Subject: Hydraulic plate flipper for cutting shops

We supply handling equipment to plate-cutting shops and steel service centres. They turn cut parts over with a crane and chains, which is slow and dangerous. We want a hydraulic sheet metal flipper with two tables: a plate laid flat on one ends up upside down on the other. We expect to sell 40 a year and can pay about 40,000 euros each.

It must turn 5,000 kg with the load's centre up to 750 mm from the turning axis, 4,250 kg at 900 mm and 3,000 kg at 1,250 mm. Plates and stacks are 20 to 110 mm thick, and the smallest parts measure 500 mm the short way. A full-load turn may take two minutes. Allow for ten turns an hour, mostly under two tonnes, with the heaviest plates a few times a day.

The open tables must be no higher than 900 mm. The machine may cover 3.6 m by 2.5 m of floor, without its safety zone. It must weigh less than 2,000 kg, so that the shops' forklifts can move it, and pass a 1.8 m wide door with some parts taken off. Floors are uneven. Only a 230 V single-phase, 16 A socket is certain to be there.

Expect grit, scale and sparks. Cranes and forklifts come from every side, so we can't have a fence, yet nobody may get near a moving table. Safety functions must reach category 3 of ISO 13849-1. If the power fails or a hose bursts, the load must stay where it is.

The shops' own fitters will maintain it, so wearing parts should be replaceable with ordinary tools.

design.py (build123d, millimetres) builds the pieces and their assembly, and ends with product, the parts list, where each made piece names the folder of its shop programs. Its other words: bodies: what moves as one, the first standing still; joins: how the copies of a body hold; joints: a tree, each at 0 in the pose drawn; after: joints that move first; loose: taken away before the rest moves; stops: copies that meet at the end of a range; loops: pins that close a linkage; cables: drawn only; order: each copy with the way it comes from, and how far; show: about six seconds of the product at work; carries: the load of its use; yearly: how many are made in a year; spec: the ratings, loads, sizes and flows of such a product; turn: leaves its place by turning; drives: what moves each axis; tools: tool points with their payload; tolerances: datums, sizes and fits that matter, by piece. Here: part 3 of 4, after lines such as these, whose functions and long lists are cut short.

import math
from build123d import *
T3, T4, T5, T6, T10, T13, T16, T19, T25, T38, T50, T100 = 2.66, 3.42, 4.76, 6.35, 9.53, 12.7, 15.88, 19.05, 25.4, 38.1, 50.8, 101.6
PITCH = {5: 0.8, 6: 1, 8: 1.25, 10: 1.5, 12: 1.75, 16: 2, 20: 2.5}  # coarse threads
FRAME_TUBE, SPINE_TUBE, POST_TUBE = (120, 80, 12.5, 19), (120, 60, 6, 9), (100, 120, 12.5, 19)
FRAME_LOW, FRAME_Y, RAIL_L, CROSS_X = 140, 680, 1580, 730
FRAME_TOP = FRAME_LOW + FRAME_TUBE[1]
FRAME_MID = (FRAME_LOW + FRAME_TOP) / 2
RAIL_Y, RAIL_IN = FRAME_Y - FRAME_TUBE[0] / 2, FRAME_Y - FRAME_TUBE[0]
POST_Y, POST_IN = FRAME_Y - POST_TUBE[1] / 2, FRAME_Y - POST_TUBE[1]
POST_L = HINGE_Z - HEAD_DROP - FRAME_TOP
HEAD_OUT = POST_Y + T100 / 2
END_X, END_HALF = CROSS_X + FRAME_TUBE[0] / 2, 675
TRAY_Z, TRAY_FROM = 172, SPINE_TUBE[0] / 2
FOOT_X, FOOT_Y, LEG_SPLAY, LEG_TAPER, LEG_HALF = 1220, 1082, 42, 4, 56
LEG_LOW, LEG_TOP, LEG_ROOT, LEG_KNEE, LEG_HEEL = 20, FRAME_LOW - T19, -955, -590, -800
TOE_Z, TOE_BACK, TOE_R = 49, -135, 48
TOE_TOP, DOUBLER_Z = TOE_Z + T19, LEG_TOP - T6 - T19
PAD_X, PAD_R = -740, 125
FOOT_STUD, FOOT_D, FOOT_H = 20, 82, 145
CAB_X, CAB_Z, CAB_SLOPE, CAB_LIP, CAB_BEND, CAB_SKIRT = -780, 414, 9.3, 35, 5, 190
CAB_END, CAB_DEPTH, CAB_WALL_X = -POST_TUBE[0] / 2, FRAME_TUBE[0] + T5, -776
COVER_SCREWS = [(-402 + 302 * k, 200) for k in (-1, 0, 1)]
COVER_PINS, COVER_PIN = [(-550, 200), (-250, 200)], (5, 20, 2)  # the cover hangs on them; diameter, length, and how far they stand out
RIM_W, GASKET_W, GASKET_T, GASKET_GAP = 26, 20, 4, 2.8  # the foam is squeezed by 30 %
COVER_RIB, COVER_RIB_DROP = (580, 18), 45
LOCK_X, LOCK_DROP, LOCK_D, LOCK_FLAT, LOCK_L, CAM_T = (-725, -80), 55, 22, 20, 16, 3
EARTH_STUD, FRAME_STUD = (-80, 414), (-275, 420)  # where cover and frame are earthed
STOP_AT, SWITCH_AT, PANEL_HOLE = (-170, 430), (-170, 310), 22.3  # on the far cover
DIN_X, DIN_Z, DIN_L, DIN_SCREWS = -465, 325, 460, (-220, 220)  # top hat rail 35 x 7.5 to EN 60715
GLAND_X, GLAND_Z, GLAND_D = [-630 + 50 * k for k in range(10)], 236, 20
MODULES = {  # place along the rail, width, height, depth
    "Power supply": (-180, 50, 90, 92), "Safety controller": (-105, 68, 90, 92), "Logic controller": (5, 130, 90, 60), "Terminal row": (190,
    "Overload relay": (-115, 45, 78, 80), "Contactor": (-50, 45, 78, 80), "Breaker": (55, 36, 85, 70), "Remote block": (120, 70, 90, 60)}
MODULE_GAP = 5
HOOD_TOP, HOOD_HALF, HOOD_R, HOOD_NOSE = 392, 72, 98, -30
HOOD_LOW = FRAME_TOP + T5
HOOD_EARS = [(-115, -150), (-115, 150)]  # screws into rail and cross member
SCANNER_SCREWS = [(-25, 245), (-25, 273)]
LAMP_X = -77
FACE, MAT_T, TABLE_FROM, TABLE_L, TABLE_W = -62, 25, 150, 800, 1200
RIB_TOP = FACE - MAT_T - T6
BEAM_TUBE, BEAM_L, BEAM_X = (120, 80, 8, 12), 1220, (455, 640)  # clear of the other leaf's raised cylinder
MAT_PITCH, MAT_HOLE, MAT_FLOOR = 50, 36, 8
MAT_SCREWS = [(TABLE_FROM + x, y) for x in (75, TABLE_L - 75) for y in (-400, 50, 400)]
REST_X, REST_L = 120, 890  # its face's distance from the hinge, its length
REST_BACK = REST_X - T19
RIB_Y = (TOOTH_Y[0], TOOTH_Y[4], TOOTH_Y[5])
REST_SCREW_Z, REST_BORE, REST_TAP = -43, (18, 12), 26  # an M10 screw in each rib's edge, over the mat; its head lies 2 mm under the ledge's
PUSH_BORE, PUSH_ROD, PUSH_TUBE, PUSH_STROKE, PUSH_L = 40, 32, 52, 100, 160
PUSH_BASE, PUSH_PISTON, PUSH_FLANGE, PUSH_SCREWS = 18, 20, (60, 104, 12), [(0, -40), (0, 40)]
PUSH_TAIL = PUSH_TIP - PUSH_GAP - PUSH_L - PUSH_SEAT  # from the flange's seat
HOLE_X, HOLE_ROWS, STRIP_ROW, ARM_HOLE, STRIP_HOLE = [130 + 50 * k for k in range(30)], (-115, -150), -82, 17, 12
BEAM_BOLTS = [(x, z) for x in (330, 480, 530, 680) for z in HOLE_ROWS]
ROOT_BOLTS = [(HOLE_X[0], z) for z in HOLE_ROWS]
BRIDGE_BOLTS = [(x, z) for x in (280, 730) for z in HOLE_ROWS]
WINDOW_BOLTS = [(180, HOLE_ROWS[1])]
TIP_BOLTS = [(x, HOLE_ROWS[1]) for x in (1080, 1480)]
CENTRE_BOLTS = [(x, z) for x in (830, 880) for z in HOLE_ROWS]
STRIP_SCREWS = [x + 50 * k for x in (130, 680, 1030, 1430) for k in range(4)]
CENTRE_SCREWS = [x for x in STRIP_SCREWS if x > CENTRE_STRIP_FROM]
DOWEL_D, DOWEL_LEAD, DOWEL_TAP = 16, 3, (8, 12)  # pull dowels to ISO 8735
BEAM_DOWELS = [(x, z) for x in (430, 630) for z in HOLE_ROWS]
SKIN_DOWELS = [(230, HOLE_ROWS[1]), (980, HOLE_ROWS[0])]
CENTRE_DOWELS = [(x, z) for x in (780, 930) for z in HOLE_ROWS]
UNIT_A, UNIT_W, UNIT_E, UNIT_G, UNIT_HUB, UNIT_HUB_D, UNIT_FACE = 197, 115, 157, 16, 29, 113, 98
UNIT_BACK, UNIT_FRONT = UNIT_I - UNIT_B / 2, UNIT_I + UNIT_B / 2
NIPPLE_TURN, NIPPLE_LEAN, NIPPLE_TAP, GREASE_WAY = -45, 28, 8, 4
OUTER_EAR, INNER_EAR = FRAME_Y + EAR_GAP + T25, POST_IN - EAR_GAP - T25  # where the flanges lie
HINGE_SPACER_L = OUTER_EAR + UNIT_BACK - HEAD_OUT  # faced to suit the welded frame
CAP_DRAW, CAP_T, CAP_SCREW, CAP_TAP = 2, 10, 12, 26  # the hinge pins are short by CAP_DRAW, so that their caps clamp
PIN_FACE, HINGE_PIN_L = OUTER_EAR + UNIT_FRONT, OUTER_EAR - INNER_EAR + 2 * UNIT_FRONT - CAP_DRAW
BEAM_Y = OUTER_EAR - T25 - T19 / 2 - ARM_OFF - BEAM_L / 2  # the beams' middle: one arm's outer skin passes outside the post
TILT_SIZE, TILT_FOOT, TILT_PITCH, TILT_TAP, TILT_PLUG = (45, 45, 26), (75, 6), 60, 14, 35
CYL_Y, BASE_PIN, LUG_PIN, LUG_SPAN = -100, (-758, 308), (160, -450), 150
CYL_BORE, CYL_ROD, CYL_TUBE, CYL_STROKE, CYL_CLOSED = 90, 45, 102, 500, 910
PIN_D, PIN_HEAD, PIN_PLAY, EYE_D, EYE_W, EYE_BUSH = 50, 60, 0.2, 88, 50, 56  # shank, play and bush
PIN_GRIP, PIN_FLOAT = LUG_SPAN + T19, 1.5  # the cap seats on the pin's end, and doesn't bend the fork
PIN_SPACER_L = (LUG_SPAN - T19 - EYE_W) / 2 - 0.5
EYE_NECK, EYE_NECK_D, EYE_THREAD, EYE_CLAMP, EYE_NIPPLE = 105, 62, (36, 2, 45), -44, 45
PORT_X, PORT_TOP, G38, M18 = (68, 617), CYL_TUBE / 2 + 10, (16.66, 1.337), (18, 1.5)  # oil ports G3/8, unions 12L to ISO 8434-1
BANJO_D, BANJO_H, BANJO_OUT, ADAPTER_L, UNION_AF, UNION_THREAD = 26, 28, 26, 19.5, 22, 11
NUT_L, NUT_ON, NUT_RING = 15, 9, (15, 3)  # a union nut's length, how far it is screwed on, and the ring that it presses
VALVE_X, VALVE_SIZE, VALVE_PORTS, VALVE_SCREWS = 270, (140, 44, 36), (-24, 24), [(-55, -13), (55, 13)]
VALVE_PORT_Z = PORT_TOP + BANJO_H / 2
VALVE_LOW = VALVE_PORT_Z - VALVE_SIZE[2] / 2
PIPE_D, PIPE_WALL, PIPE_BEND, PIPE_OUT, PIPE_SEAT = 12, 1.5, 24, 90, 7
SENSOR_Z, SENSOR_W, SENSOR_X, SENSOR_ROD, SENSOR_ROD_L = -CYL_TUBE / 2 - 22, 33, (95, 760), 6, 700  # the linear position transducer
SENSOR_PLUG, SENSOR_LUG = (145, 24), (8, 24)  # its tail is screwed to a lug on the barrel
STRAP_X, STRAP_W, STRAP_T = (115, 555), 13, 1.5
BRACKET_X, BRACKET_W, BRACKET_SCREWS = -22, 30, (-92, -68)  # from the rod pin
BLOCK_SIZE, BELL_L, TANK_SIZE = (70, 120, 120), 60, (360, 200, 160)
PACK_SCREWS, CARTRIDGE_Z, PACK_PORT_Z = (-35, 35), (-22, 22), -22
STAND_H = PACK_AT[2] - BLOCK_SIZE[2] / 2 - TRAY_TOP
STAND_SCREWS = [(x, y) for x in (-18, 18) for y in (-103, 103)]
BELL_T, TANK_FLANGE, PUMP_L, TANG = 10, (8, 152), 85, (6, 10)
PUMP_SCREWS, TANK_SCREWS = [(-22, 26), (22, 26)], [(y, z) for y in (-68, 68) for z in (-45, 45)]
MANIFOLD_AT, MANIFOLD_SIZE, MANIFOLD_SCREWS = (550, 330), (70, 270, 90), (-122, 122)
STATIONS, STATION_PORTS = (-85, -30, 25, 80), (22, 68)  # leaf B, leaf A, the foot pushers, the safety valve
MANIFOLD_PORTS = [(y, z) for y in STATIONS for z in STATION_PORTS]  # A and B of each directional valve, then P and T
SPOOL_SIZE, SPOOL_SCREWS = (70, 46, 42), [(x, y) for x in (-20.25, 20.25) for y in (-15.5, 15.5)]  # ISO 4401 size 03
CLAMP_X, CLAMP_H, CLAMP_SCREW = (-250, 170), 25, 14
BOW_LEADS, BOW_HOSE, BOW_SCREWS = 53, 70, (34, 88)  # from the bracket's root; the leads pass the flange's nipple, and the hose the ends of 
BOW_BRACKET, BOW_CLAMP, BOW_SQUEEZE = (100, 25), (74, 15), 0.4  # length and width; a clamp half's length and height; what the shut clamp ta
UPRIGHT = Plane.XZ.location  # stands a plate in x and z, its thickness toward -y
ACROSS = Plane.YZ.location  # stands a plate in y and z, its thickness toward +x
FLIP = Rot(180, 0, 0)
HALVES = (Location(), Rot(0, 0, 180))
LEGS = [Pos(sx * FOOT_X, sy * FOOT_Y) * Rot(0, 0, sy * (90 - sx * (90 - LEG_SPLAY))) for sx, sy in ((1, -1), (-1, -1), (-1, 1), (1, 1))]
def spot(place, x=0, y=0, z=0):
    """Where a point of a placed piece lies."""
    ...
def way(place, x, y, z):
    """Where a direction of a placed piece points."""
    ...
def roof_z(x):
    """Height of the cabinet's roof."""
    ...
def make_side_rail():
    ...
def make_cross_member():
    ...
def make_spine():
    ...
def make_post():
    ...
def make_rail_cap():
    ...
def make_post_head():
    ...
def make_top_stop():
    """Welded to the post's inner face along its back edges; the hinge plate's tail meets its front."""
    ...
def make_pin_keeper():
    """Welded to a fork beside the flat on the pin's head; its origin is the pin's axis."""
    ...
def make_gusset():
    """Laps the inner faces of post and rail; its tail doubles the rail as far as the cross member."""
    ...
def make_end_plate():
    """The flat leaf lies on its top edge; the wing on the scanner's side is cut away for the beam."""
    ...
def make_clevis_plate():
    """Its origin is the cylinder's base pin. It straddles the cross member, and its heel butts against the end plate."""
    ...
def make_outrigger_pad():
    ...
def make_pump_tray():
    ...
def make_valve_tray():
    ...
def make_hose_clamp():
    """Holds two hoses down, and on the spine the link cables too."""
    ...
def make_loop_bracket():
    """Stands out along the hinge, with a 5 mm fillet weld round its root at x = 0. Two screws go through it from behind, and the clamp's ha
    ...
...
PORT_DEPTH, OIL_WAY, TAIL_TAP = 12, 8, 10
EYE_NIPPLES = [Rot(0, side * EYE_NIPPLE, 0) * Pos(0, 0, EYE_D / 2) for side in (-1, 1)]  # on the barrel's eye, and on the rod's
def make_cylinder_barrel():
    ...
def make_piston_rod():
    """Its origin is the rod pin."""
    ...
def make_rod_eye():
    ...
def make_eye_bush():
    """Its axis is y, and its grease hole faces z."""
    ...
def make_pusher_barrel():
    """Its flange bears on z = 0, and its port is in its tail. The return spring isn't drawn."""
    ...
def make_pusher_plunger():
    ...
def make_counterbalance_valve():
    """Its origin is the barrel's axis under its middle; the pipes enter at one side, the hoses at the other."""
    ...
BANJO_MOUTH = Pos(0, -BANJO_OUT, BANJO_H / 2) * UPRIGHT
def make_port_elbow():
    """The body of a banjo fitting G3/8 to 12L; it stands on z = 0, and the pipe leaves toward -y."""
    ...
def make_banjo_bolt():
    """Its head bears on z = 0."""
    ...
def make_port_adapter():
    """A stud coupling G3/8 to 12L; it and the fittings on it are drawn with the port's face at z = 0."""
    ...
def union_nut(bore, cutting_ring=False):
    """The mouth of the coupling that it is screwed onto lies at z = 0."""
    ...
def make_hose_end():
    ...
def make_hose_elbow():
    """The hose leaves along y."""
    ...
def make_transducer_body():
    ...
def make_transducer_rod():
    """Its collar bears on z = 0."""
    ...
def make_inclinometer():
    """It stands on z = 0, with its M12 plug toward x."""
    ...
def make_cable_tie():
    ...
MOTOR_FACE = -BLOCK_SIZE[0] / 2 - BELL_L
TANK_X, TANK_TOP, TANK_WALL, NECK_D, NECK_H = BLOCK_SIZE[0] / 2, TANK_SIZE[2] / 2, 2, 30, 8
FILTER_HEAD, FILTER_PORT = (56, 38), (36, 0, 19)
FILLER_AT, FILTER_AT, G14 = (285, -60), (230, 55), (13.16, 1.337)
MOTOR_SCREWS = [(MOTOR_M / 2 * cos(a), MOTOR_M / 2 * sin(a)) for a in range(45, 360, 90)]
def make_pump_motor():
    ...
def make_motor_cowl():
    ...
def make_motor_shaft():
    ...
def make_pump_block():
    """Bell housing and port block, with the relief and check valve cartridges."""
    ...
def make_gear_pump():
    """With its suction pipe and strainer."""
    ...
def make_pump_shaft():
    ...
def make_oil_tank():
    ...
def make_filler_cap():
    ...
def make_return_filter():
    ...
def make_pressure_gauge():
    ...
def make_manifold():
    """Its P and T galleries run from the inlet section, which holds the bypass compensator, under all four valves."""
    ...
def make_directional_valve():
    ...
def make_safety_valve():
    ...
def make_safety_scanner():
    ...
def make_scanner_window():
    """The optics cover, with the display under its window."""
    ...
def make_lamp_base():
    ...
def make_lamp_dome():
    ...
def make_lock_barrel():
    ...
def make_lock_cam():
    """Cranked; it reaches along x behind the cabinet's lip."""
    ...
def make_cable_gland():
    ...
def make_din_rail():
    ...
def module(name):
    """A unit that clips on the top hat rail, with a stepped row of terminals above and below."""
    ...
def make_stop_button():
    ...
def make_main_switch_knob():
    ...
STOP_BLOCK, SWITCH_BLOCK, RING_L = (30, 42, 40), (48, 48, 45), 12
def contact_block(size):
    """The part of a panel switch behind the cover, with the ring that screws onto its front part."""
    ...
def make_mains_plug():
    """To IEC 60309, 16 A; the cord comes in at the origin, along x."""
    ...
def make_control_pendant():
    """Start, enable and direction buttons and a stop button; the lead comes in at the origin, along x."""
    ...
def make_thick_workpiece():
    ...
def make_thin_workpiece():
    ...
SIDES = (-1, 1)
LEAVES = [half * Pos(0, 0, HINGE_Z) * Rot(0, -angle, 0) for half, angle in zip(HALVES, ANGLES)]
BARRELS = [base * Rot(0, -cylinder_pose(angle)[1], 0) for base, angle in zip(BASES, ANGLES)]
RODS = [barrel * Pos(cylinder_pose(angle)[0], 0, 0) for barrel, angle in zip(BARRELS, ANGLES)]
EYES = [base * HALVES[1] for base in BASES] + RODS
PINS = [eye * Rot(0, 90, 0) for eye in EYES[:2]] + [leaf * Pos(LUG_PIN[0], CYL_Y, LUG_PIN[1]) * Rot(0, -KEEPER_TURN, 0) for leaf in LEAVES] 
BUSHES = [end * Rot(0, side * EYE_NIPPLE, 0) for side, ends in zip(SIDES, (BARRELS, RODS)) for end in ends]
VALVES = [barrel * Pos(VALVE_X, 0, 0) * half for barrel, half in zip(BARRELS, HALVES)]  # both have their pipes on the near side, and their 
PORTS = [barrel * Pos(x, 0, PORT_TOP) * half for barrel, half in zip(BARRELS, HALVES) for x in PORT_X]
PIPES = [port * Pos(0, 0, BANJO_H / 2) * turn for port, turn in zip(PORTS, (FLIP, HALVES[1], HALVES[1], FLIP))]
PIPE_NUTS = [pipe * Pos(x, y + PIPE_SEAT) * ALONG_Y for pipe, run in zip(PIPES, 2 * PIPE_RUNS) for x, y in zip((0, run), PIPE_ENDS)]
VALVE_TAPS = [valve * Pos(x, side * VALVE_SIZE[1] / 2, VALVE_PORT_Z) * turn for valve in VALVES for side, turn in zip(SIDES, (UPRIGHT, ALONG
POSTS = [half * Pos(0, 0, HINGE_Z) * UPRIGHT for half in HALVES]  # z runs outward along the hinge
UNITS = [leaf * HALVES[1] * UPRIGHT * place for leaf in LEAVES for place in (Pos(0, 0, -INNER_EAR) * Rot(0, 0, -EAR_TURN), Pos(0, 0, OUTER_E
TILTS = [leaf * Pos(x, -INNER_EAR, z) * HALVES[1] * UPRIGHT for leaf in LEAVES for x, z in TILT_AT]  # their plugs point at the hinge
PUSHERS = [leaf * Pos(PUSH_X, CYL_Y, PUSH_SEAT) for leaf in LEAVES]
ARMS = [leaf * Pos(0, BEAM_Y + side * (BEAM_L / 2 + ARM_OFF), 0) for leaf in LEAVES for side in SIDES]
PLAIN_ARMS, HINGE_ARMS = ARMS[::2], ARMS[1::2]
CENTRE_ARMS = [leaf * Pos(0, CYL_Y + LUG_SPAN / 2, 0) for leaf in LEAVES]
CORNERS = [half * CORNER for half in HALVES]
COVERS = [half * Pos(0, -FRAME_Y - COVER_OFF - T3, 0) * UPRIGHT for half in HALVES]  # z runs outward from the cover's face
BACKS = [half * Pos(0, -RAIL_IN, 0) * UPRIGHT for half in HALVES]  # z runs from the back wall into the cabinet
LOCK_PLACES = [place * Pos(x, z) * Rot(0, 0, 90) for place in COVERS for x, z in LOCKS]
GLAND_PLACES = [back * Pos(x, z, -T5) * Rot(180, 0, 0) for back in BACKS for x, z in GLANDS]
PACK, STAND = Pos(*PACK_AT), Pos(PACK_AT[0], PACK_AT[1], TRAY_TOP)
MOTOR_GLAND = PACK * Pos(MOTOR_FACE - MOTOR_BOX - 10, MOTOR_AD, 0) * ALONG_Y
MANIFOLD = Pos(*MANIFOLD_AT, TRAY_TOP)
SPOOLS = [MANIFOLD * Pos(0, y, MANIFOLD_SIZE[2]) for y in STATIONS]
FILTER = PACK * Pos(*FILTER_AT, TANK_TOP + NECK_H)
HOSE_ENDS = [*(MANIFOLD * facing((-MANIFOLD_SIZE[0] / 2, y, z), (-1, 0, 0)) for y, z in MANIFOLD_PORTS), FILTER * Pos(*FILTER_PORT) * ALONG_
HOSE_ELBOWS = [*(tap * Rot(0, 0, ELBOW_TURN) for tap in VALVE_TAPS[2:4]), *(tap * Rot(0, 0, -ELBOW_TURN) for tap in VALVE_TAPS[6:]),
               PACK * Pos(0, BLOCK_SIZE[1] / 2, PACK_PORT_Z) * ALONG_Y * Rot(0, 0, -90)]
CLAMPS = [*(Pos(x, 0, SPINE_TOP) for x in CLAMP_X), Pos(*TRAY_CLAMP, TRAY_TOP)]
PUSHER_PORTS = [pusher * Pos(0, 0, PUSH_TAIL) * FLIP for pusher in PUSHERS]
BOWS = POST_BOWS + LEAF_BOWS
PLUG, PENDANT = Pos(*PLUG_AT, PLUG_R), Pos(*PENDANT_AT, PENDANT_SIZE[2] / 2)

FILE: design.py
SKIN, HINGE_SKIN = T19 / 2 + T16, T19 / 2 + T25  # from an arm's middle to its outside
RIB_X = sum(LOCK_X) / 2
STUDS = [*((place * Pos(*EARTH_STUD), T3) for place in COVERS), *((back * Pos(*FRAME_STUD, -T5) * FLIP, T5) for back in BACKS)]  # with the wall's thickness


def on_edge(y, thickness):
    """Stands a plate in x and z, with its middle at y."""
    return Pos(0, y + thickness / 2, 0) * UPRIGHT


def across(x, y, z):
    """The place of a screw head or nut that bears at y, and faces away from y = 0."""
    return Pos(x, y, z) * (ALONG_Y if y > 0 else UPRIGHT)


def clipped(name, cabinet, step=0):
    along, width, _, _ = MODULES[name]
    return BACKS[cabinet] * Pos(DIN_X + along + step * (width + MODULE_GAP), DIN_Z)


if __name__ == "__main__":
    side_rail, cross_member, spine, post, rail_cap, post_head = make_side_rail(), make_cross_member(), make_spine(), make_post(), make_rail_cap(), make_post_head()
    gusset, end_plate, clevis_plate, outrigger_pad, pump_tray, valve_tray = make_gusset(), make_end_plate(), make_clevis_plate(), make_outrigger_pad(), make_pump_tray(), make_valve_tray()
    outrigger_side, outrigger_top, outrigger_sole, outrigger_doubler, toe_plate = make_outrigger_side(), make_outrigger_top(), make_outrigger_sole(), make_outrigger_doubler(), make_toe_plate()
    cabinet_shell, cabinet_end_wall, cabinet_web, control_cover, power_cover = make_cabinet_shell(), make_cabinet_end_wall(), make_cabinet_web(), make_control_cover(), make_power_cover()
    hood_roof, hood_visor, hood_side, hood_foot, pump_stand, hose_clamp = make_hood_roof(), make_hood_visor(), make_hood_side(), make_hood_foot(), make_pump_stand(), make_hose_clamp()
    leaf_beam, beam_end_plate, arm_seat, hinge_plate, drive_lug = make_leaf_beam(), make_beam_end_plate(), make_arm_seat(), make_hinge_plate(), make_drive_lug()
    leaf_rib, edge_rest, pusher_plate, deck, hinge_skin = make_leaf_rib(), make_edge_rest(), make_pusher_plate(), make_deck(), make_hinge_skin()
    loop_bracket, loop_clamp, hex_m6x50 = make_loop_bracket(), make_loop_clamp(), hex_bolt(50, 6, 10, 4)
    pusher_barrel, pusher_plunger, dowel_16x35, dowel_16x50, dowel_16x55 = make_pusher_barrel(), make_pusher_plunger(), dowel(35), dowel(50), dowel(55)
    top_stop, pin_keeper, cabinet_rim, cover_rib, cover_gasket, cover_pin = make_top_stop(), make_pin_keeper(), make_cabinet_rim(), make_cover_rib(), make_cover_gasket(), make_cover_pin()
    bridged_skin, open_skin, centre_root_skin, centre_tip_skin = make_bridged_skin(), make_open_skin(), make_centre_root_skin(), make_centre_tip_skin()

    arm_core, wear_strip, centre_strip, arm_spacer = make_arm_core(), make_wear_strip(), make_centre_strip(), make_arm_spacer()
    hinge_pin, hinge_spacer, hinge_cap, grease_nipple, eye_bush = make_hinge_pin(), make_hinge_spacer(), make_hinge_cap(), make_grease_nipple(), make_eye_bush()
    cylinder_pin, pin_spacer, pin_cap, base_pipe, gland_pipe = make_cylinder_pin(), make_pin_spacer(), make_pin_cap(), make_base_pipe(), make_gland_pipe()
    transducer_saddle, transducer_bracket, thick_workpiece, thin_workpiece = make_transducer_saddle(), make_transducer_bracket(), make_thick_workpiece(), make_thin_workpiece()
    levelling_foot, ring_mat, inclinometer, sunk_m12x30 = make_levelling_foot(), make_ring_mat(), make_inclinometer(), countersunk_screw(CAP_SCREW, 30)
    mat_washer, clamp_washer, earth_washer = washer(30, 6.4, WASHER_T), washer(18, 6.4, WIDE_T), washer(11, 6.4, TOOTHED_T)
    bearing_housing, bearing_outer_ring, bearing_inner_ring, bearing_circlip = make_bearing_housing(), make_bearing_outer_ring(), make_bearing_inner_ring(), make_bearing_circlip()
    banjo_bolt, port_adapter, pipe_nut, swivel_nut = make_banjo_bolt(), make_port_adapter(), union_nut(PIPE_D, cutting_ring=True), union_nut(PIPE_D + 0.3)
    cylinder_barrel, piston_rod, rod_eye, counterbalance_valve = make_cylinder_barrel(), make_piston_rod(), make_rod_eye(), make_counterbalance_valve()
    port_elbow, hose_elbow, hose_end, transducer_body, transducer_rod, cable_tie = make_port_elbow(), make_hose_elbow(), make_hose_end(), make_transducer_body(), make_transducer_rod(), make_cable_tie()
    pump_motor, motor_cowl, motor_shaft, pump_block, gear_pump = make_pump_motor(), make_motor_cowl(), make_motor_shaft(), make_pump_block(), make_gear_pump()
    pump_shaft, oil_tank, filler_cap, return_filter, pressure_gauge = make_pump_shaft(), make_oil_tank(), make_filler_cap(), make_return_filter(), make_pressure_gauge()
    manifold, directional_valve, safety_valve, mains_plug, control_pendant = make_manifold(), make_directional_valve(), make_safety_valve(), make_mains_plug(), make_control_pendant()
    safety_scanner, scanner_window, lamp_base, lamp_dome = make_safety_scanner(), make_scanner_window(), make_lamp_base(), make_lamp_dome()
    lock_barrel, lock_cam, cable_gland, din_rail = make_lock_barrel(), make_lock_cam(), make_cable_gland(), make_din_rail()
    stop_button, stop_contacts, main_switch_knob, main_switch = make_stop_button(), contact_block(STOP_BLOCK), make_main_switch_knob(), contact_block(SWITCH_BLOCK)
    power_supply, safety_controller, logic_controller, terminal_row, overload_relay, contactor, breaker, remote_block = map(module, MODULES)
    cap_m5x50, cap_m8x16, cap_m8x25, cap_m8x90 = cap_screw(5, 50), cap_screw(8, 16), cap_screw(8, 25), cap_screw(8, 90)
    cap_m6x10, cap_m6x16, cap_m8x20, cap_m8x100 = cap_screw(6, 10), cap_screw(6, 16), cap_screw(8, 20), cap_screw(8, 100)
    cap_m6x35, cap_m10x20, cap_m10x30, hex_m16x40, hex_m16x45 = cap_screw(6, 35), cap_screw(10, 20), cap_screw(10, 30), hex_bolt(40), hex_bolt(45)
    button_m5x6, button_m5x12, button_m6x16, button_m10x65 = button_screw(5, 6), button_screw(5, 12), button_screw(6, 16), button_screw(10, 65)
    button_m6x20, button_m10x75 = button_screw(6, 20), button_screw(10, 75)
    button_m16x35, button_m16x40, button_m16x50, button_m16x55, button_m16x60 = (button_screw(16, length) for length in (35, 40, 50, 55, 60))
    nut_m6, nut_m20, nut_m22 = hex_nut(6, 10, 5.2), hex_nut(20, 30, 10), hex_nut(22, 27, PANEL_NUT)
    lock_nut_m6, lock_nut_m10 = lock_nut(6, 10, 5.2, 7), lock_nut(10, 16, 8.4, 11.4)

    assembly = Compound(children=[
        Pos(0, 0, FRAME_LOW + SPINE_TUBE[1] / 2) * spine,  # Spine-1
        *[half * Pos(CROSS_X, 0, FRAME_MID) * Rot(0, 0, 90) * cross_member for half in HALVES],  # Cross member
        *[half * Pos(0, -RAIL_Y, FRAME_MID) * side_rail for half in HALVES],  # Side rail
        *[half * Pos(RAIL_L / 2, side * RAIL_Y, FRAME_MID) * ACROSS * rail_cap for half in HALVES for side in SIDES],  # Rail cap
        *[half * Pos(0, -POST_Y, FRAME_TOP + POST_L / 2) * UPRIGHT * Rot(0, 0, 90) * post for half in HALVES],  # Post
        *[place * Pos(0, 0, HEAD_OUT - T100) * post_head for place in POSTS],  # Post head
        *[place * Pos(0, 0, POST_IN - T25) * top_stop for place in POSTS],  # Top stop
        *[half * Pos(0, T25 - POST_IN, 0) * UPRIGHT * gusset for half in HALVES],  # Gusset
        *[half * Pos(END_X, 0, 0) * ACROSS * end_plate for half in HALVES],  # End plate
        *[eye * on_edge(side * LUG_SPAN / 2, T19) * clevis_plate for eye in EYES[:2] for side in SIDES],  # Clevis plate
        *[pin * across(0, -PIN_GRIP / 2, 0) * pin_keeper for pin in PINS],  # Pin keeper
        *[leg * Pos(PAD_X, 0, LEG_TOP) * outrigger_pad for leg in LEGS],  # Outrigger pad
        Pos(0, 0, TRAY_Z) * pump_tray,  # Pump tray-1
        Pos(0, 0, TRAY_Z) * valve_tray,  # Valve tray-1
        *[back * Pos(0, 0, -T5) * cabinet_shell for back in BACKS],  # Cabinet shell
        *[half * Pos(CAB_WALL_X, 0, 0) * ACROSS * cabinet_end_wall for half in HALVES],  # Cabinet end wall
        *[half * Pos(CAB_END - T5, 0, 0) * ACROSS * cabinet_web for half in HALVES],  # Cabinet web
        *[half * Pos(0, -FRAME_Y, 0) * UPRIGHT * cabinet_rim for half in HALVES],  # Cabinet rim
        *[leg * Pos(0, side * LEG_HALF) * Rot(0, 0, -side * LEG_TAPER) * on_edge(side * T10 / 2, T10) * outrigger_side for leg in LEGS for side in SIDES],  # Outrigger side
        *[leg * outrigger_top for leg in LEGS],  # Outrigger top
        *[leg * Pos(0, 0, LEG_LOW) * outrigger_sole for leg in LEGS],  # Outrigger sole
        *[leg * Pos(0, 0, DOUBLER_Z) * outrigger_doubler for leg in LEGS],  # Outrigger doubler
        *[leg * Pos(0, 0, TOE_Z) * toe_plate for leg in LEGS],  # Toe plate
        *[leg * Pos(x, y, DOUBLER_Z) * FLIP * hex_m16x45 for leg in LEGS for x, y in LEG_HOLES],  # Outrigger bolt
        *[leg * levelling_foot for leg in LEGS],  # Levelling foot
        *[leg * Pos(0, 0, TOE_TOP) * nut_m20 for leg in LEGS],  # Foot lock nut

        *[place * Pos(0, 0, PIN_FACE - HINGE_PIN_L) * hinge_pin for place in POSTS],  # Hinge pin
        *[unit * Pos(0, 0, UNIT_BACK - HINGE_SPACER_L) * hinge_spacer for unit in UNITS],  # Hinge spacer
        *[unit * Pos(0, 0, UNIT_FRONT) * hinge_cap for unit in UNITS],  # Hinge cap
        *[unit * Pos(0, 0, UNIT_FRONT + CAP_T) * sunk_m12x30 for unit in UNITS],  # Hinge cap screw, thread lock
        *[unit * bearing_housing for unit in UNITS],  # Bearing housing
        *[unit * bearing_outer_ring for unit in UNITS],  # Bearing outer ring
        *[unit * bearing_inner_ring for unit in UNITS],  # Bearing inner ring
        *[unit * Pos(0, 0, CIRCLIP_Z) * bearing_circlip for unit in UNITS],  # Bearing circlip
        *[unit * HUB_NIPPLE * grease_nipple for unit in UNITS],  # Bearing nipple
        *[unit * Pos(x, y, UNIT_G) * hex_m16x40 for unit in UNITS for x, y in EAR_TAPS],  # Bearing bolt, thread lock

        *[leaf * Pos(x, BEAM_Y, RIB_TOP - BEAM_TUBE[1] / 2) * Rot(0, 0, 90) * leaf_beam for leaf in LEAVES for x in BEAM_X],  # Leaf beam
        *[arm * on_edge(-SIDES[n % 2] * 2 * T19, T19) * beam_end_plate for n, arm in enumerate(ARMS)],  # Beam end plate
        *[arm * on_edge(-SIDES[n % 2] * T19, T19) * arm_seat for n, arm in enumerate(ARMS)],  # Arm seat
        *[leaf * Pos(0, -INNER_EAR, 0) * UPRIGHT * hinge_plate for leaf in LEAVES],  # Hinge plate
        *[leaf * on_edge(CYL_Y + side * LUG_SPAN / 2, T19) * drive_lug for leaf in LEAVES for side in SIDES],  # Drive lug
        *[leaf * on_edge(y, T19) * leaf_rib for leaf in LEAVES for y in RIB_Y],  # Leaf rib
        *[leaf * Pos(0, 0, RIB_TOP) * deck for leaf in LEAVES],  # Deck
        *[leaf * Pos(REST_BACK, 0, 0) * ACROSS * edge_rest for leaf in LEAVES],  # Edge rest
        *[leaf * Pos(REST_X - REST_BORE[1], y, z) * ALONG_X * cap_m10x30 for leaf in LEAVES for y, z in REST_SCREWS],  # Rest screw, thread lock
        *[pusher * Pos(0, 0, -T19) * pusher_plate for pusher in PUSHERS],  # Pusher plate
        *[pusher * pusher_barrel for pusher in PUSHERS],  # Pusher barrel
        *[pusher * pusher_plunger for pusher in PUSHERS],  # Pusher plunger
        *[pusher * Pos(x, y, PUSH_FLANGE[2]) * cap_m8x25 for pusher in PUSHERS for x, y in PUSH_SCREWS],  # Pusher screw, thread lock
        *[port * port_adapter for port in PUSHER_PORTS],  # Pusher adapter
        *[port * hose_elbow for port in PUSHER_PORTS],  # Pusher elbow
        *[port * Pos(0, 0, ADAPTER_L) * swivel_nut for port in PUSHER_PORTS],  # Pusher nut
        *[place * inclinometer for place in TILTS],  # Inclinometer
        *[place * Pos(0, side * TILT_PITCH / 2, TILT_FOOT[1]) * button_m6x16 for place in TILTS for side in SIDES],  # Inclinometer screw, thread lock
        *[leaf * Pos(0, 0, FACE - MAT_T) * ring_mat for leaf in LEAVES],  # Ring mat
        *[leaf * Pos(x, y, FACE - MAT_T + MAT_FLOOR) * mat_washer for leaf in LEAVES for x, y in MAT_SCREWS],  # Mat washer
        *[leaf * Pos(x, y, FACE - MAT_T + MAT_FLOOR + WASHER_T) * button_m6x16 for leaf in LEAVES for x, y in MAT_SCREWS],  # Mat screw, thread lock

        *[arm * on_edge(0, T19) * arm_core for arm in ARMS],  # Arm core
        *[arm * on_edge(SKIN - T16 / 2, T16) * bridged_skin for arm in PLAIN_ARMS],  # Bridged skin
        *[arm * on_edge(HINGE_SKIN - T25 / 2, T25) * hinge_skin for arm in HINGE_ARMS],  # Hinge skin
        *[arm * on_edge(T16 / 2 - SKIN, T16) * open_skin for arm in ARMS],  # Open skin
        *[arm * on_edge(0, T19) * wear_strip for arm in ARMS],  # Wear strip
        *[arm * on_edge(SKIN - T16 / 2, T16) * centre_root_skin for arm in CENTRE_ARMS],  # Centre root skin
        *[arm * on_edge(T16 / 2 - SKIN, T16) * centre_tip_skin for arm in CENTRE_ARMS],  # Centre tip skin
        *[arm * on_edge(0, T19) * centre_strip for arm in CENTRE_ARMS],  # Centre strip
        *[arm * Pos(x, 0, z) * on_edge(0, T19) * arm_spacer for arm in ARMS + CENTRE_ARMS for x, z in TIP_BOLTS],  # Arm spacer
        *[arm * across(x, SKIN, z) * button_m16x50 for arm in PLAIN_ARMS + CENTRE_ARMS for x, z in TIP_BOLTS],  # Tip bolt
        *[arm * across(x, HINGE_SKIN, z) * button_m16x60 for arm in HINGE_ARMS for x, z in TIP_BOLTS],  # Long tip bolt
        *[arm * across(x, -SKIN, z) * button_m16x50 for arm in PLAIN_ARMS for x, z in ROOT_BOLTS],  # Root bolt
        *[arm * across(x, -SKIN, z) * button_m16x60 for arm in HINGE_ARMS for x, z in ROOT_BOLTS],  # Long root bolt
        *[arm * across(x, -SKIN, z) * button_m16x50 for arm in CENTRE_ARMS for x, z in CENTRE_BOLTS],  # Centre bolt
        *[arm * across(x, -T19 / 2, z) * button_m16x35 for arm in PLAIN_ARMS for x, z in BRIDGE_BOLTS],  # Bridge bolt
        *[arm * across(x, -T19 / 2, z) * button_m16x40 for arm in HINGE_ARMS for x, z in BRIDGE_BOLTS],  # Long bridge bolt
        *[arm * across(x, T19 / 2, z) * button_m16x35 for arm in ARMS for x, z in WINDOW_BOLTS],  # Window bolt
        *[arm * across(x, SIDES[n % 2] * T19 / 2, z) * button_m16x55 for n, arm in enumerate(ARMS) for x, z in BEAM_BOLTS],  # Beam bolt
        *[arm * across(x, SIDES[n % 2] * T19 / 2, z) * dowel_16x55 for n, arm in enumerate(ARMS) for x, z in BEAM_DOWELS],  # Beam dowel
        *[arm * across(x, -T19 / 2, z) * dowel_16x35 for arm in ARMS for x, z in SKIN_DOWELS],  # Skin dowel
        *[arm * across(x, -SKIN, z) * dowel_16x50 for arm in CENTRE_ARMS for x, z in CENTRE_DOWELS],  # Centre dowel
        *[arm * across(x, -SKIN, STRIP_ROW) * button_m10x65 for arm in PLAIN_ARMS for x in STRIP_SCREWS],  # Strip screw
        *[arm * across(x, HINGE_SKIN, STRIP_ROW) * button_m10x75 for arm in HINGE_ARMS for x in STRIP_SCREWS],  # Long strip screw
        *[arm * across(x, -SIDES[k % 2] * SKIN, STRIP_ROW) * lock_nut_m10 for k, arm in enumerate(ARMS) for x in STRIP_SCREWS],  # Strip nut
        *[arm * across(x, side * SKIN, STRIP_ROW) * button_m10x65 for side, arm in zip(SIDES, CENTRE_ARMS) for x in CENTRE_SCREWS],  # Centre strip screw
        *[arm * across(x, -side * SKIN, STRIP_ROW) * lock_nut_m10 for side, arm in zip(SIDES, CENTRE_ARMS) for x in CENTRE_SCREWS],  # Centre strip nut

        *[barrel * cylinder_barrel for barrel in BARRELS],  # Cylinder barrel
        *[rod * piston_rod for rod in RODS],  # Piston rod
        *[rod * rod_eye for rod in RODS],  # Rod eye
        *[place * eye_bush for place in BUSHES],  # Eye bush
        *[place * Pos(0, 0, EYE_D / 2) * grease_nipple for place in BUSHES],  # Eye nipple
        *[pin * across(0, -PIN_GRIP / 2, 0) * cylinder_pin for pin in PINS],  # Cylinder pin
        *[eye * across(0, side * ((LUG_SPAN - T19) / 2 - PIN_SPACER_L), 0) * pin_spacer for eye in EYES for side in SIDES],  # Pin spacer
        *[eye * across(0, PIN_GRIP / 2 + PIN_FLOAT, 0) * pin_cap for eye in EYES],  # Pin cap
        *[eye * across(0, PIN_GRIP / 2 + PIN_FLOAT + CAP_T, 0) * sunk_m12x30 for eye in EYES],  # Pin cap screw, thread lock
        *[valve * counterbalance_valve for valve in VALVES],  # Counterbalance valve
        *[valve * Pos(x, y, VALVE_LOW + VALVE_SIZE[2] - HEAD_SINK) * cap_m6x35 for valve in VALVES for x, y in VALVE_SCREWS],  # Valve screw
        *[port * port_elbow for port in PORTS],  # Port elbow
        *[port * Pos(0, 0, BANJO_H) * banjo_bolt for port in PORTS],  # Banjo bolt
        *[place * port_adapter for place in [*VALVE_TAPS, HOSE_ELBOWS[-1], *HOSE_ENDS]],  # Port adapter
        *[place * pipe_nut for place in PIPE_NUTS],  # Pipe nut
        *[place * Pos(0, 0, ADAPTER_L) * swivel_nut for place in HOSE_ELBOWS + HOSE_ENDS],  # Swivel nut
        *[place * base_pipe for place in PIPES[::2]],  # Base pipe
        *[place * gland_pipe for place in PIPES[1::2]],  # Gland pipe
        *[place * hose_elbow for place in HOSE_ELBOWS],  # Hose elbow
        *[barrel * Pos(0, 0, SENSOR_Z) * transducer_body for barrel in BARRELS],  # Position transducer
        *[barrel * Pos(SENSOR_X[0] - SENSOR_LUG[0], 0, SENSOR_Z) * ALONG_X * FLIP * cap_m6x16 for barrel in BARRELS],  # Transducer screw, thread lock
        *[rod * Pos(BRACKET_X - T4, 0, SENSOR_Z) * ALONG_X * transducer_rod for rod in RODS],  # Transducer rod
        *[rod * Pos(BRACKET_X, 0, SENSOR_Z) * ALONG_X * lock_nut_m6 for rod in RODS],  # Transducer nut
        *[barrel * Pos(x - T13 / 2, 0, 0) * ACROSS * transducer_saddle for barrel in BARRELS for x in STRAP_X],  # Transducer saddle
        *[barrel * Pos(x, 0, 0) * ACROSS * cable_tie for barrel in BARRELS for x in STRAP_X],  # Cable tie
        *[rod * transducer_bracket for rod in RODS],  # Transducer bracket
        *[rod * Pos(x, 0, EYE_CLAMP - T4) * FLIP * cap_m8x16 for rod in RODS for x in BRACKET_SCREWS],  # Bracket screw, thread lock

        STAND * pump_stand,  # Pump stand-1
        *[STAND * Pos(x, y, T5) * cap_m8x16 for x, y in STAND_SCREWS],  # Stand screw, thread lock
        *[STAND * Pos(0, y, STAND_H - T5) * FLIP * cap_m10x20 for y in PACK_SCREWS],  # Pack screw, thread lock
        PACK * pump_block,  # Pump block-1
        PACK * pump_motor,  # Pump motor-1
        PACK * motor_cowl,  # Motor cowl-1
        PACK * motor_shaft,  # Motor shaft-1
        *[PACK * Pos(MOTOR_FACE + BELL_T, y, z) * ALONG_X * cap_m8x20 for y, z in MOTOR_SCREWS],  # Motor screw
        PACK * gear_pump,  # Gear pump-1
        PACK * pump_shaft,  # Pump shaft-1
        *[PACK * Pos(TANK_X + PUMP_L, y, z) * ALONG_X * cap_m8x100 for y, z in PUMP_SCREWS],  # Pump screw
        PACK * oil_tank,  # Oil tank-1
        *[PACK * Pos(TANK_X - TANK_FLANGE[0], y, z) * ALONG_X * FLIP * cap_m6x16 for y, z in TANK_SCREWS],  # Tank screw
        PACK * Pos(*FILLER_AT, TANK_TOP + NECK_H) * filler_cap,  # Filler cap-1
        FILTER * return_filter,  # Return filter-1
        PACK * Pos(0, 0, BLOCK_SIZE[2] / 2) * pressure_gauge,  # Pressure gauge-1
        MANIFOLD * manifold,  # Manifold-1
        *[MANIFOLD * Pos(0, y, MANIFOLD_SIZE[2] - HEAD_SINK) * cap_m8x90 for y in MANIFOLD_SCREWS],  # Manifold screw
        *[spool * directional_valve for spool in SPOOLS[:-1]],  # Directional valve
        SPOOLS[-1] * safety_valve,  # Safety valve-1
        *[spool * Pos(x, y, SPOOL_SIZE[2]) * cap_m5x50 for spool in SPOOLS for x, y in SPOOL_SCREWS],  # Spool screw
        *[place * hose_end for place in HOSE_ENDS],  # Hose end
        *[place * Pos(-T19 / 2, 0, 0) * ACROSS * hose_clamp for place in CLAMPS],  # Hose clamp
        *[place * Pos(0, CLAMP_SCREW, CLAMP_H) * clamp_washer for place in CLAMPS],  # Clamp washer
        *[place * Pos(0, CLAMP_SCREW, CLAMP_H + WIDE_T) * cap_m6x35 for place in CLAMPS],  # Clamp screw, thread lock
        *[bow * Pos(0, 0, -BOW_CLAMP[1] - T10) * loop_bracket for bow in BOWS],  # Loop bracket
        *[bow * Pos(x, 0, -BOW_CLAMP[1] - T10) * FLIP * hex_m6x50 for bow in BOWS for x in BOW_SCREWS],  # Loop screw, thread lock
        *[bow * Rot(side * 90, 0, 0) * Pos(0, 0, -T19 / 2) * loop_clamp for bow in BOWS for side in SIDES],  # Loop clamp
        *[bow * Pos(x, 0, BOW_CLAMP[1]) * clamp_washer for bow in BOWS for x in BOW_SCREWS],  # Loop washer
        *[bow * Pos(x, 0, BOW_CLAMP[1] + WIDE_T) * lock_nut_m6 for bow in BOWS for x in BOW_SCREWS],  # Loop nut

        *[corner * Pos(0, 0, FRAME_TOP) * hood_foot for corner in CORNERS],  # Hood foot
        *[corner * on_edge(side * (HOOD_HALF - T4 / 2), T4) * hood_side for corner in CORNERS for side in SIDES],  # Hood side
        *[corner * Pos(0, 0, HOOD_EAVES) * hood_roof for corner in CORNERS],  # Hood roof
        *[corner * Pos(0, 0, HOOD_EAVES - T3) * hood_visor for corner in CORNERS],  # Hood visor
        *[corner * Pos(x, y, HOOD_LOW) * cap_m8x16 for corner in CORNERS for x, y in HOOD_EARS],  # Hood screw
        *[corner * safety_scanner for corner in CORNERS],  # Safety scanner
        *[corner * scanner_window for corner in CORNERS],  # Scanner window
        *[corner * across(x, side * HOOD_HALF, z) * button_m5x12 for corner in CORNERS for side in SIDES for x, z in SCANNER_SCREWS],  # Scanner screw
        *[corner * Pos(LAMP_X, 0, HOOD_TOP) * lamp_base for corner in CORNERS],  # Lamp base
        *[corner * Pos(LAMP_X, 0, HOOD_TOP) * lamp_dome for corner in CORNERS],  # Lamp dome
        *[corner * Pos(LAMP_X, 0, HOOD_EAVES) * FLIP * nut_m22 for corner in CORNERS],  # Lamp nut

        COVERS[0] * Pos(0, 0, -T3) * control_cover,  # Control cover-1
        COVERS[1] * Pos(0, 0, -T3) * power_cover,  # Power cover-1
        *[place * Pos(RIB_X, roof_z(RIB_X) - COVER_RIB_DROP, -T3) * Rot(0, 0, CAB_SLOPE) * UPRIGHT * cover_rib for place in COVERS],  # Cover rib
        *[place * Pos(0, 0, -T3 - GASKET_T) * cover_gasket for place in COVERS],  # Cover gasket
        *[place * Pos(x, z, COVER_PIN[2]) * cover_pin for place in COVERS for x, z in COVER_PINS],  # Cover pin
        *[place * Pos(x, z) * button_m6x20 for place in COVERS for x, z in COVER_SCREWS],  # Cover screw
        *[place * button_m6x16 for place, _ in STUDS],  # Earth stud
        *[place * Pos(0, 0, -wall) * FLIP * earth_washer for place, wall in STUDS],  # Earth washer
        *[place * Pos(0, 0, -wall - TOOTHED_T) * FLIP * nut_m6 for place, wall in STUDS],  # Earth nut
        *[place * lock_barrel for place in LOCK_PLACES],  # Lock barrel
        *[place * lock_cam for place in LOCK_PLACES],  # Lock cam
        *[place * Pos(0, 0, -LOCK_L - CAM_T) * FLIP * cap_m6x10 for place in LOCK_PLACES],  # Cam screw
        *[place * Pos(0, 0, -T3) * FLIP * nut_m22 for place in LOCK_PLACES],  # Lock nut
        COVERS[1] * Pos(*STOP_AT) * stop_button,  # Emergency stop button-1
        COVERS[1] * Pos(*STOP_AT) * stop_contacts,  # Stop contact block-1
        COVERS[1] * Pos(*SWITCH_AT) * main_switch_knob,  # Main switch knob-1
        COVERS[1] * Pos(*SWITCH_AT) * main_switch,  # Main switch-1
        *[place * cable_gland for place in [*GLAND_PLACES, MOTOR_GLAND]],  # Cable gland
        *[back * Pos(DIN_X, DIN_Z) * din_rail for back in BACKS],  # DIN rail
        *[back * Pos(x, z, 1) * button_m5x6 for back in BACKS for x, z in DIN_TAPS],  # DIN rail screw
        clipped("Power supply", 0) * power_supply,  # Power supply-1
        clipped("Safety controller", 0) * safety_controller,  # Safety controller-1
        clipped("Logic controller", 0) * logic_controller,  # Logic controller-1
        *[clipped("Terminal row", cabinet) * terminal_row for cabinet in (0, 1)],  # Terminal row
        clipped("Overload relay", 1) * overload_relay,  # Overload relay-1
        *[clipped("Contactor", 1, step) * contactor for step in (0, 1)],  # Contactor
        clipped("Breaker", 1) * breaker,  # Breaker-1
        clipped("Remote block", 1) * remote_block,  # Remote block-1
        PLUG * mains_plug,  # Mains plug-1
        PENDANT * control_pendant,  # Control pendant-1

        LEAVES[1] * Pos(0, 0, FACE) * thick_workpiece,  # Thick workpiece-1
        LEAVES[1] * Pos(0, 0, FACE + T50) * thin_workpiece,  # Thin workpiece-1
    ])

# Lists for the product

def copies(name, count=1, lot=0):
    """The names of a piece's copies, taken count at a time."""
    return [f"{name}-{lot * count + n + 1}" for n in range(count)]


def one(name, k=0):
    return f"{name}-{k + 1}"


def made(names, material, finish, **more):
    return {name: {"folder": name.lower().replace(" ", "_"), "material": material, "finish": finish, **more} for name in names}


def standard(names, designation):
    return {name: {"bought": designation, "finish": ZINC} for name in names}


def unit_part(designation, material, finish, grams, threads=()):
    return {"bought": designation, "material": material, "finish": finish, "grams": grams, **({"threads": list(threads)} if threads else {})}


def thread(d, pitch, start, direction, length, male=False):
    return {"male": male, "d": d, "pitch": pitch, "from": list(start), "to": [round(s + length * w, 3) for s, w in zip(start, direction)]}


def put(names, direction=None, travel=100, **more):
    names = [names] if isinstance(names, str) else names
    return {"put": names, **({"from": list(direction), "travel": travel} if direction else {}), **more}


def group(name, steps):
    return {"group": name, "steps": steps}


UP, DOWN, LEFT, RIGHT, FRONT, BACK = (0, 0, 1), (0, 0, -1), (-1, 0, 0), (1, 0, 0), (0, -1, 0), (0, 1, 0)
S355, BASE_COAT, LEAF_COAT, BLUE, ZINC, BLACK = "structural steel S355", "#30333a paint", "#1d1e22 paint", "#17305f paint", "zinc steel", "black plastic"
BEARING = "spherical plain bearing GE 50 ES-2RS, 50 x 75 x 35, steel on steel, C0 780 kN"
HOSE = "hydraulic hose assembly DN8, 350 bar, crimped, with swivel nuts M18 x 1.5 (12L)"
BANJO = "banjo coupling G3/8 to 12L, 315 bar, with its hollow bolt and sealing rings"
CYLINDER = f"double-acting hydraulic cylinder {CYL_BORE}/{CYL_ROD} x {CYL_STROKE}, 250 bar, with bronze-bushed eyes {PIN_D}"
PUSHER = f"single-acting hydraulic cylinder {PUSH_BORE}/{PUSH_ROD} x {PUSH_STROKE} with return spring, 250 bar, front flange, hardened plunger tip, port G3/8"
TRANSDUCER = "absolute linear position sensor (potentiometer) 550 mm, 24 V, 4-20 mA"
MOTOR = "single-phase induction motor 90L B14 with capacitor and slotted shaft, 2.2 kW, 2870 rpm, 230 V 13 A"
PUMP = "two-stage gear pump 2.2 + 4.3 cm3, 250 bar, the second stage unloads at 60 bar; with tang drive and suction strainer"
SCANNER = "safety laser scanner 275 degrees, 24 V 7 W, two OSSD outputs"
LAMP = "LED signal lamp 60 mm, 24 V 2 W, M22 mount"
EARTH = "#7fb520 plastic"
PORT_STUD = [thread(*G38, (0, 0, 0), DOWN, PORT_DEPTH - 1, male=True)]
UNION_NUT = [thread(*M18, (0, 0, -NUT_ON), UP, NUT_ON + NUT_RING[1])]
NECK_STUD = [thread(NECK_D, 1.5, (0, 0, 0), DOWN, NECK_H, male=True)]
PANEL_STUD, PANEL_RING = [thread(22, 1.5, (0, 0, 0), DOWN, RING_L, male=True)], [thread(22, 1.5, (0, 0, -T3), DOWN, RING_L - 1)]

PIECES = {
    **made(["Spine", "Cross member", "Side rail", "Rail cap", "Post", "Post head", "Gusset", "End plate", "Clevis plate", "Outrigger pad", "Pump tray", "Valve tray",
            "Top stop", "Pin keeper", "Loop bracket", "Cabinet end wall", "Cabinet web", "Outrigger side", "Outrigger top", "Outrigger sole", "Outrigger doubler", "Toe plate"], S355, BASE_COAT),
    **made(["Leaf beam", "Beam end plate", "Arm seat", "Hinge plate", "Drive lug", "Leaf rib", "Pusher plate", "Deck", "Arm core", "Bridged skin", "Open skin",
            "Hinge skin", "Centre root skin", "Centre tip skin"], S355, LEAF_COAT),
    **made(["Cabinet shell", "Cabinet rim", "Control cover", "Power cover", "Cover rib", "Pump stand"], "mild steel S235", BASE_COAT),
    **made(["Hood roof", "Hood visor", "Hood side", "Hood foot"], "mild steel S235", LEAF_COAT),
    **made(["Edge rest"], "wear steel 450 HB", LEAF_COAT),
    **made(["Wear strip", "Centre strip", "Transducer saddle", "Hose clamp", "Loop clamp"], "acetal (POM)", BLACK),
    **made(["Bearing housing"], S355, BLUE),
    **made(["Hinge pin"], "alloy steel 42CrMo4", ZINC),
    **made(["Cylinder pin"], "alloy steel 42CrMo4", "chrome"),
    **made(["Hinge spacer", "Hinge cap", "Pin spacer", "Pin cap", "Arm spacer"], S355, ZINC),
    **made(["Base pipe", "Gland pipe", "Transducer bracket"], "mild steel S235", ZINC),
    **standard(["Outrigger bolt"], "ISO4017 M16x45"),
    **standard(["Bearing bolt, thread lock"], "ISO4017 M16x40"),
    **standard(["Pack screw, thread lock"], "ISO4762 M10x20"),
    **standard(["Rest screw, thread lock"], "ISO4762 M10x30"),
    **standard(["Pump screw"], "ISO4762 M8x100"),
    **standard(["Clamp screw, thread lock", "Valve screw"], "ISO4762 M6x35"),
    **standard(["Loop screw, thread lock"], "ISO4017 M6x50"),
    **standard(["Motor screw"], "ISO4762 M8x20"),
    **standard(["Tank screw", "Transducer screw, thread lock"], "ISO4762 M6x16"),
    **standard(["Cam screw"], "ISO4762 M6x10"),
    **standard(["Manifold screw"], "ISO4762 M8x90"),
    **standard(["Bracket screw, thread lock", "Stand screw, thread lock", "Hood screw"], "ISO4762 M8x16"),
    **standard(["Spool screw"], "ISO4762 M5x50"),
    **standard(["Strip screw", "Centre strip screw"], "ISO7380 M10x65"),
    **standard(["Long strip screw"], "ISO7380 M10x75"),
    **standard(["Mat screw, thread lock", "Inclinometer screw, thread lock", "Earth stud"], "ISO7380 M6x16"),
    **standard(["Cover screw"], "ISO7380 M6x20"),
    **standard(["Pusher screw, thread lock"], "ISO4762 M8x25"),
    **standard(["Scanner screw"], "ISO7380 M5x12"),
    **standard(["DIN rail screw"], "ISO7380 M5x6"),
    **standard(["Hinge cap screw, thread lock", "Pin cap screw, thread lock"], "ISO10642 M12x30"),
    **standard(["Strip nut", "Centre strip nut"], "ISO7040 M10"),
    **standard(["Transducer nut", "Loop nut"], "ISO7040 M6"),
    **standard(["Earth nut"], "ISO4032 M6"),
    **standard(["Foot lock nut"], "ISO4035 M20"),
    **{name: unit_part(f"flanged button head screw with hexagon socket, ISO 7380-2, M16 x {length}, 10.9", "steel", ZINC, grams, [thread(16, PITCH[16], (0, 0, 0), DOWN, length, male=True)])
       for name, length, grams in (("Bridge bolt", 35, 87), ("Window bolt", 35, 87), ("Tip bolt", 50, 109), ("Root bolt", 50, 109), ("Centre bolt", 50, 109), ("Beam bolt", 55, 116),
                                   ("Long bridge bolt", 40, 94), ("Long tip bolt", 60, 124), ("Long root bolt", 60, 124))},
    **{name: unit_part(f"hardened dowel pin {DOWEL_D} m6 x {length} with puller thread, steel, ISO 8735", "bearing steel 100Cr6", "blackened steel", grams)
       for name, length, grams in (("Skin dowel", 35, 50), ("Centre dowel", 50, 74), ("Beam dowel", 55, 82))},
    **{name: unit_part("grease nipple M6, DIN 71412 A, straight", "steel", ZINC, 3.1, [thread(6, PITCH[6], (0, 0, 0), DOWN, NIPPLE_STUD, male=True)]) for name in ("Bearing nipple", "Eye nipple")},
    **{name: unit_part("panel nut M22 x 1.5", "steel", ZINC, 10, [thread(22, 1.5, (0, 0, 0), UP, PANEL_NUT)]) for name in ("Lamp nut", "Lock nut")},
    "Mat washer": unit_part("large or penny washer M6, 30 x 1.5, zinc steel", "steel", ZINC, 7.9),
    **{name: unit_part("large washer M6, 18 x 1.6, zinc steel", "steel", ZINC, 2.8) for name in ("Clamp washer", "Loop washer")},
    "Earth washer": unit_part("toothed lock washer M6, 11 x 0.7, zinc steel", "steel", ZINC, 0.3),
    "Levelling foot": unit_part("machine foot 82 mm, stud M20 x 125, 45 kN", "steel", ZINC, 900, [thread(FOOT_STUD, PITCH[20], (0, 0, FOOT_H), DOWN, FOOT_H - 34, male=True)]),
    "Ring mat": unit_part("rubber ring mat 1200 x 800 x 25", "rubber NBR", "black rubber", 17000),
    "Cover gasket": unit_part("self-adhesive EPDM foam strip 20 x 4, cut and punched, 2.1 m", "foam", "black rubber", 22),
    "Cover pin": unit_part("slotted spring pin ISO 8752 5 x 20, heavy duty, 17.54 kN", "spring steel", "blackened steel", 1.82),
    "Bearing outer ring": unit_part(BEARING, "bearing steel 100Cr6", "steel", 270),
    "Bearing inner ring": unit_part(BEARING, "bearing steel 100Cr6", "steel", 310),
    "Bearing circlip": {**unit_part("bore circlip DIN 472 75 x 2.5, groove 78 x 2.65", "spring steel", "blackened steel", 22), "flexible": True},
    "Cylinder barrel": unit_part(CYLINDER, "steel", BLUE, 15400, [*(thread(*G38, (x, 0, PORT_TOP), DOWN, PORT_DEPTH) for x in PORT_X), *(thread(6, 1, (VALVE_X + x, y, VALVE_LOW), DOWN, 10) for x, y in VALVE_SCREWS),
                                                                  thread(6, 1, spot(EYE_NIPPLES[0]), way(EYE_NIPPLES[0], *DOWN), NIPPLE_TAP)]),
    "Piston rod": unit_part(CYLINDER, "steel", "chrome", 11900),
    "Rod eye": unit_part(CYLINDER, "steel", BLUE, 2800, [*(thread(8, PITCH[8], (x, 0, EYE_CLAMP), UP, 16) for x in BRACKET_SCREWS), thread(6, 1, spot(EYE_NIPPLES[1]), way(EYE_NIPPLES[1], *DOWN), NIPPLE_TAP)]),
    "Eye bush": unit_part(CYLINDER, "phosphor bronze", "bronze", 215),
    "Pusher barrel": unit_part(PUSHER, "steel", LEAF_COAT, 1700, [thread(*G38, (0, 0, PUSH_TAIL), UP, PORT_DEPTH)]),
    "Pusher plunger": unit_part(PUSHER, "steel", "chrome", 990),
    "Counterbalance valve": unit_part("dual counterbalance valve G3/8, set to 250 bar", "steel", ZINC, 1700,
                                      [thread(*G38, (x, side * VALVE_SIZE[1] / 2, VALVE_PORT_Z), (0, -side, 0), PORT_DEPTH) for x in VALVE_PORTS for side in SIDES]),
    "Port elbow": unit_part(BANJO, "steel", ZINC, 70, [thread(*M18, spot(BANJO_MOUTH), BACK, UNION_THREAD, male=True)]),
    "Banjo bolt": unit_part(BANJO, "steel", ZINC, 75, [thread(*G38, (0, 0, -BANJO_H - PORT_DEPTH + 1), UP, PORT_DEPTH + 3, male=True)]),
    **{name: unit_part("stud coupling G3/8 to 12L with soft seal, 315 bar", "steel", ZINC, 50, [*PORT_STUD, thread(*M18, (0, 0, ADAPTER_L), DOWN, UNION_THREAD, male=True)])
       for name in ("Port adapter", "Pusher adapter")},
    "Pipe nut": unit_part("union nut M18 x 1.5 with cutting ring 12L", "steel", ZINC, 25, UNION_NUT),
    **{name: unit_part(HOSE, "steel", ZINC, 100) for name in ("Hose elbow", "Pusher elbow")},
    "Hose end": unit_part(HOSE, "steel", ZINC, 90),
    **{name: unit_part(HOSE, "steel", ZINC, 23, UNION_NUT) for name in ("Swivel nut", "Pusher nut")},
    "Inclinometer": unit_part("inclination sensor 360 degrees, true to 0.3 degrees, 24 V, 4-20 mA, M12 plug", "aluminium A380", BLACK, 160),
    "Position transducer": unit_part(TRANSDUCER, "aluminium 6063-T6", "aluminium", 1100, [thread(6, 1, (SENSOR_X[0], 0, 0), RIGHT, TAIL_TAP)]),
    "Transducer rod": unit_part(TRANSDUCER, "stainless steel 304", "stainless steel", 160, [thread(6, 1, (0, 0, 0), UP, 12, male=True)]),
    "Cable tie": {**unit_part("heavy cable tie 13 x 540", "PA6", BLACK, 12), "flexible": True},
    "Pump block": unit_part("power pack centre block with check valve and relief valve 195 bar, port G3/8", "aluminium 6061-T6", LEAF_COAT, 3600,
                            [thread(*G38, (0, BLOCK_SIZE[1] / 2, PACK_PORT_Z), FRONT, PORT_DEPTH), thread(*G14, (0, 0, BLOCK_SIZE[2] / 2), DOWN, PORT_DEPTH),
                             *(thread(10, PITCH[10], (0, y, -BLOCK_SIZE[2] / 2), UP, 20) for y in PACK_SCREWS), *(thread(8, PITCH[8], (TANK_X, y, z), LEFT, 20) for y, z in PUMP_SCREWS)]),
    "Pump motor": unit_part(MOTOR, "aluminium A380", LEAF_COAT, 13200, [thread(8, PITCH[8], (MOTOR_FACE, y, z), LEFT, 15) for y, z in MOTOR_SCREWS] + [thread(GLAND_D, 1.5, spot(PACK.inverse() * MOTOR_GLAND), FRONT, 10)]),
    "Motor cowl": unit_part(MOTOR, "steel", LEAF_COAT, 450),
    "Motor shaft": unit_part(MOTOR, "steel", "steel", 1350),
    "Gear pump": unit_part(PUMP, "aluminium 6061-T6", "aluminium", 1300),
    "Pump shaft": unit_part(PUMP, "steel", "steel", 590),
    "Oil tank": unit_part("power pack steel tank 10 l with neck seal", "steel", LEAF_COAT, 6500,
                          [*(thread(6, PITCH[6], (TANK_X, y, z), RIGHT, 10) for y, z in TANK_SCREWS), *(thread(NECK_D, 1.5, (*at, TANK_TOP + NECK_H), DOWN, NECK_H + TANK_WALL) for at in (FILLER_AT, FILTER_AT))]),
    "Filler cap": unit_part("filler cap with breather M30 x 1.5", "PA6", "white plastic", 35, NECK_STUD),
    "Return filter": unit_part("tank top return filter 10 micron, M30 x 1.5, inlet G3/8", "aluminium A380", LEAF_COAT, 380, [*NECK_STUD, thread(*G38, FILTER_PORT, LEFT, PORT_DEPTH)]),
    "Pressure gauge": unit_part("glycerine gauge 63 mm, 315 bar, G1/4", "stainless steel 304", BLACK, 200, [thread(*G14, (0, 0, 0), DOWN, PORT_DEPTH - 1, male=True)]),
    "Manifold": unit_part("load-sensing manifold ISO 4401 size 03: inlet and unloading station with P, T and bypass compensator, three stations with A and B; ports G3/8", "steel", ZINC, 12000,
                          [*(thread(5, PITCH[5], (x, station + y, MANIFOLD_SIZE[2]), DOWN, 10) for station in STATIONS for x, y in SPOOL_SCREWS),
                           *(thread(*G38, (-MANIFOLD_SIZE[0] / 2, y, z), RIGHT, PORT_DEPTH) for y, z in MANIFOLD_PORTS)]),
    "Directional valve": unit_part("proportional 4/3 solenoid valve ISO 4401 size 03, 20 l/min, spring centred with A and B open to T, 24 V 30 W", "cast iron", LEAF_COAT, 1950),
    "Safety valve": unit_part("4/2 solenoid valve ISO 4401 size 03, P open to T at rest and shut when on, with spool monitor, 24 V 30 W", "cast iron", LEAF_COAT, 1750),
    "Safety scanner": unit_part(SCANNER, "aluminium A380", "#e3bf12 paint", 950, [thread(5, PITCH[5], (x, side * (HOOD_HALF - T4 - 0.2), z), (0, -side, 0), 9.8) for x, z in SCANNER_SCREWS for side in SIDES]),
    "Scanner window": unit_part(SCANNER, "PC", BLACK, 150),
    "Lamp base": unit_part(LAMP, "PC", BLACK, 50, [thread(22, 1.5, (0, 0, 0), DOWN, 16, male=True)]),
    "Lamp dome": unit_part(LAMP, "PC", "#3cf078 plastic", 35),
    "Lock barrel": unit_part("quarter-turn lock insert M22, square key 8", "zinc", "chrome", 45, [thread(LOCK_D, 1.5, (0, 0, 0), DOWN, LOCK_L, male=True), thread(6, PITCH[6], (0, 0, -LOCK_L), UP, 10)]),
    "Lock cam": unit_part("cranked cam for a quarter-turn lock", "steel", ZINC, 20),
    "Emergency stop button": unit_part("emergency stop head 40 mm for a 22 mm hole", "PA6", "#c8201c plastic", 35, PANEL_STUD),
    "Stop contact block": unit_part("switch block 2 NC, 24 V 6 A, with fixing ring", "PA6", BLACK, 45, PANEL_RING),
    "Main switch knob": unit_part("lockable handle for a main switch, 22 mm hole", "PA6", "#c8201c plastic", 40, PANEL_STUD),
    "Main switch": unit_part("main switch 2 poles, 230 V 25 A, with fixing ring", "PA6", BLACK, 120, PANEL_RING),
    "Mains plug": unit_part("mains plug IEC 60309, 230 V 16 A, 2 poles and earth", "PA6", "#2458b8 plastic", 130),
    "Control pendant": unit_part("pendant switch with four push buttons and emergency stop, 24 V", "PP", "#e3bf12 plastic", 650),
    **{f"{name} workpiece": {**unit_part(f"flame-cut steel blank {t} mm", "mild steel S235", "#7a6d62 paint", grams), "prop": True} for name, t, grams in (("Thick", T50, 486000), ("Thin", T38, 365000))},
    "Cable gland": unit_part("cable gland M20 x 1.5 with strain relief, cable 6 to 13, or two in a twin insert", "PA6", BLACK, 12, [thread(GLAND_D, 1.5, (0, 0, 0), DOWN, 8, male=True)]),
    "DIN rail": unit_part("top hat rail 35 x 7.5, EN 60715", "steel", ZINC, 160),
    "Power supply": unit_part("DIN rail power supply 230 V to 24 V 10 A", "PC", "grey plastic", 450),
    "Safety controller": unit_part("DIN rail safety controller 24 V, category 3 PL d, 12 safe inputs, 2 safe analogue inputs 4-20 mA, 4 safe outputs 2 A", "PC", "#e3bf12 plastic", 350),
    "Logic controller": unit_part("DIN rail logic controller 24 V with bus port, 2 analogue inputs 4-20 mA, 8 outputs 2 A", "PC", "grey plastic", 400),
    "Terminal row": unit_part("terminal block strip 2.5 mm2 for live, neutral and earth, 230 V 24 A, on a clip foot", "PA6", "grey plastic", 120),
    "Overload relay": unit_part("thermal overload relay 10 to 16 A", "PA6", "dark grey plastic", 180),
    "Contactor": unit_part("contactor 25 A with mirror contact, coil 24 V", "PA6", "grey plastic", 350),
    "Breaker": unit_part("circuit breaker (fuse) 2 poles D16, 230 V", "PA6", "white plastic", 240),
    "Remote block": unit_part("DIN rail remote controller 24 V with 8 safe inputs, 3 safe analogue inputs 4-20 mA, 4 safe outputs 2 A, 6 PWM valve outputs 2 A", "PC", "#e3bf12 plastic", 250),
}
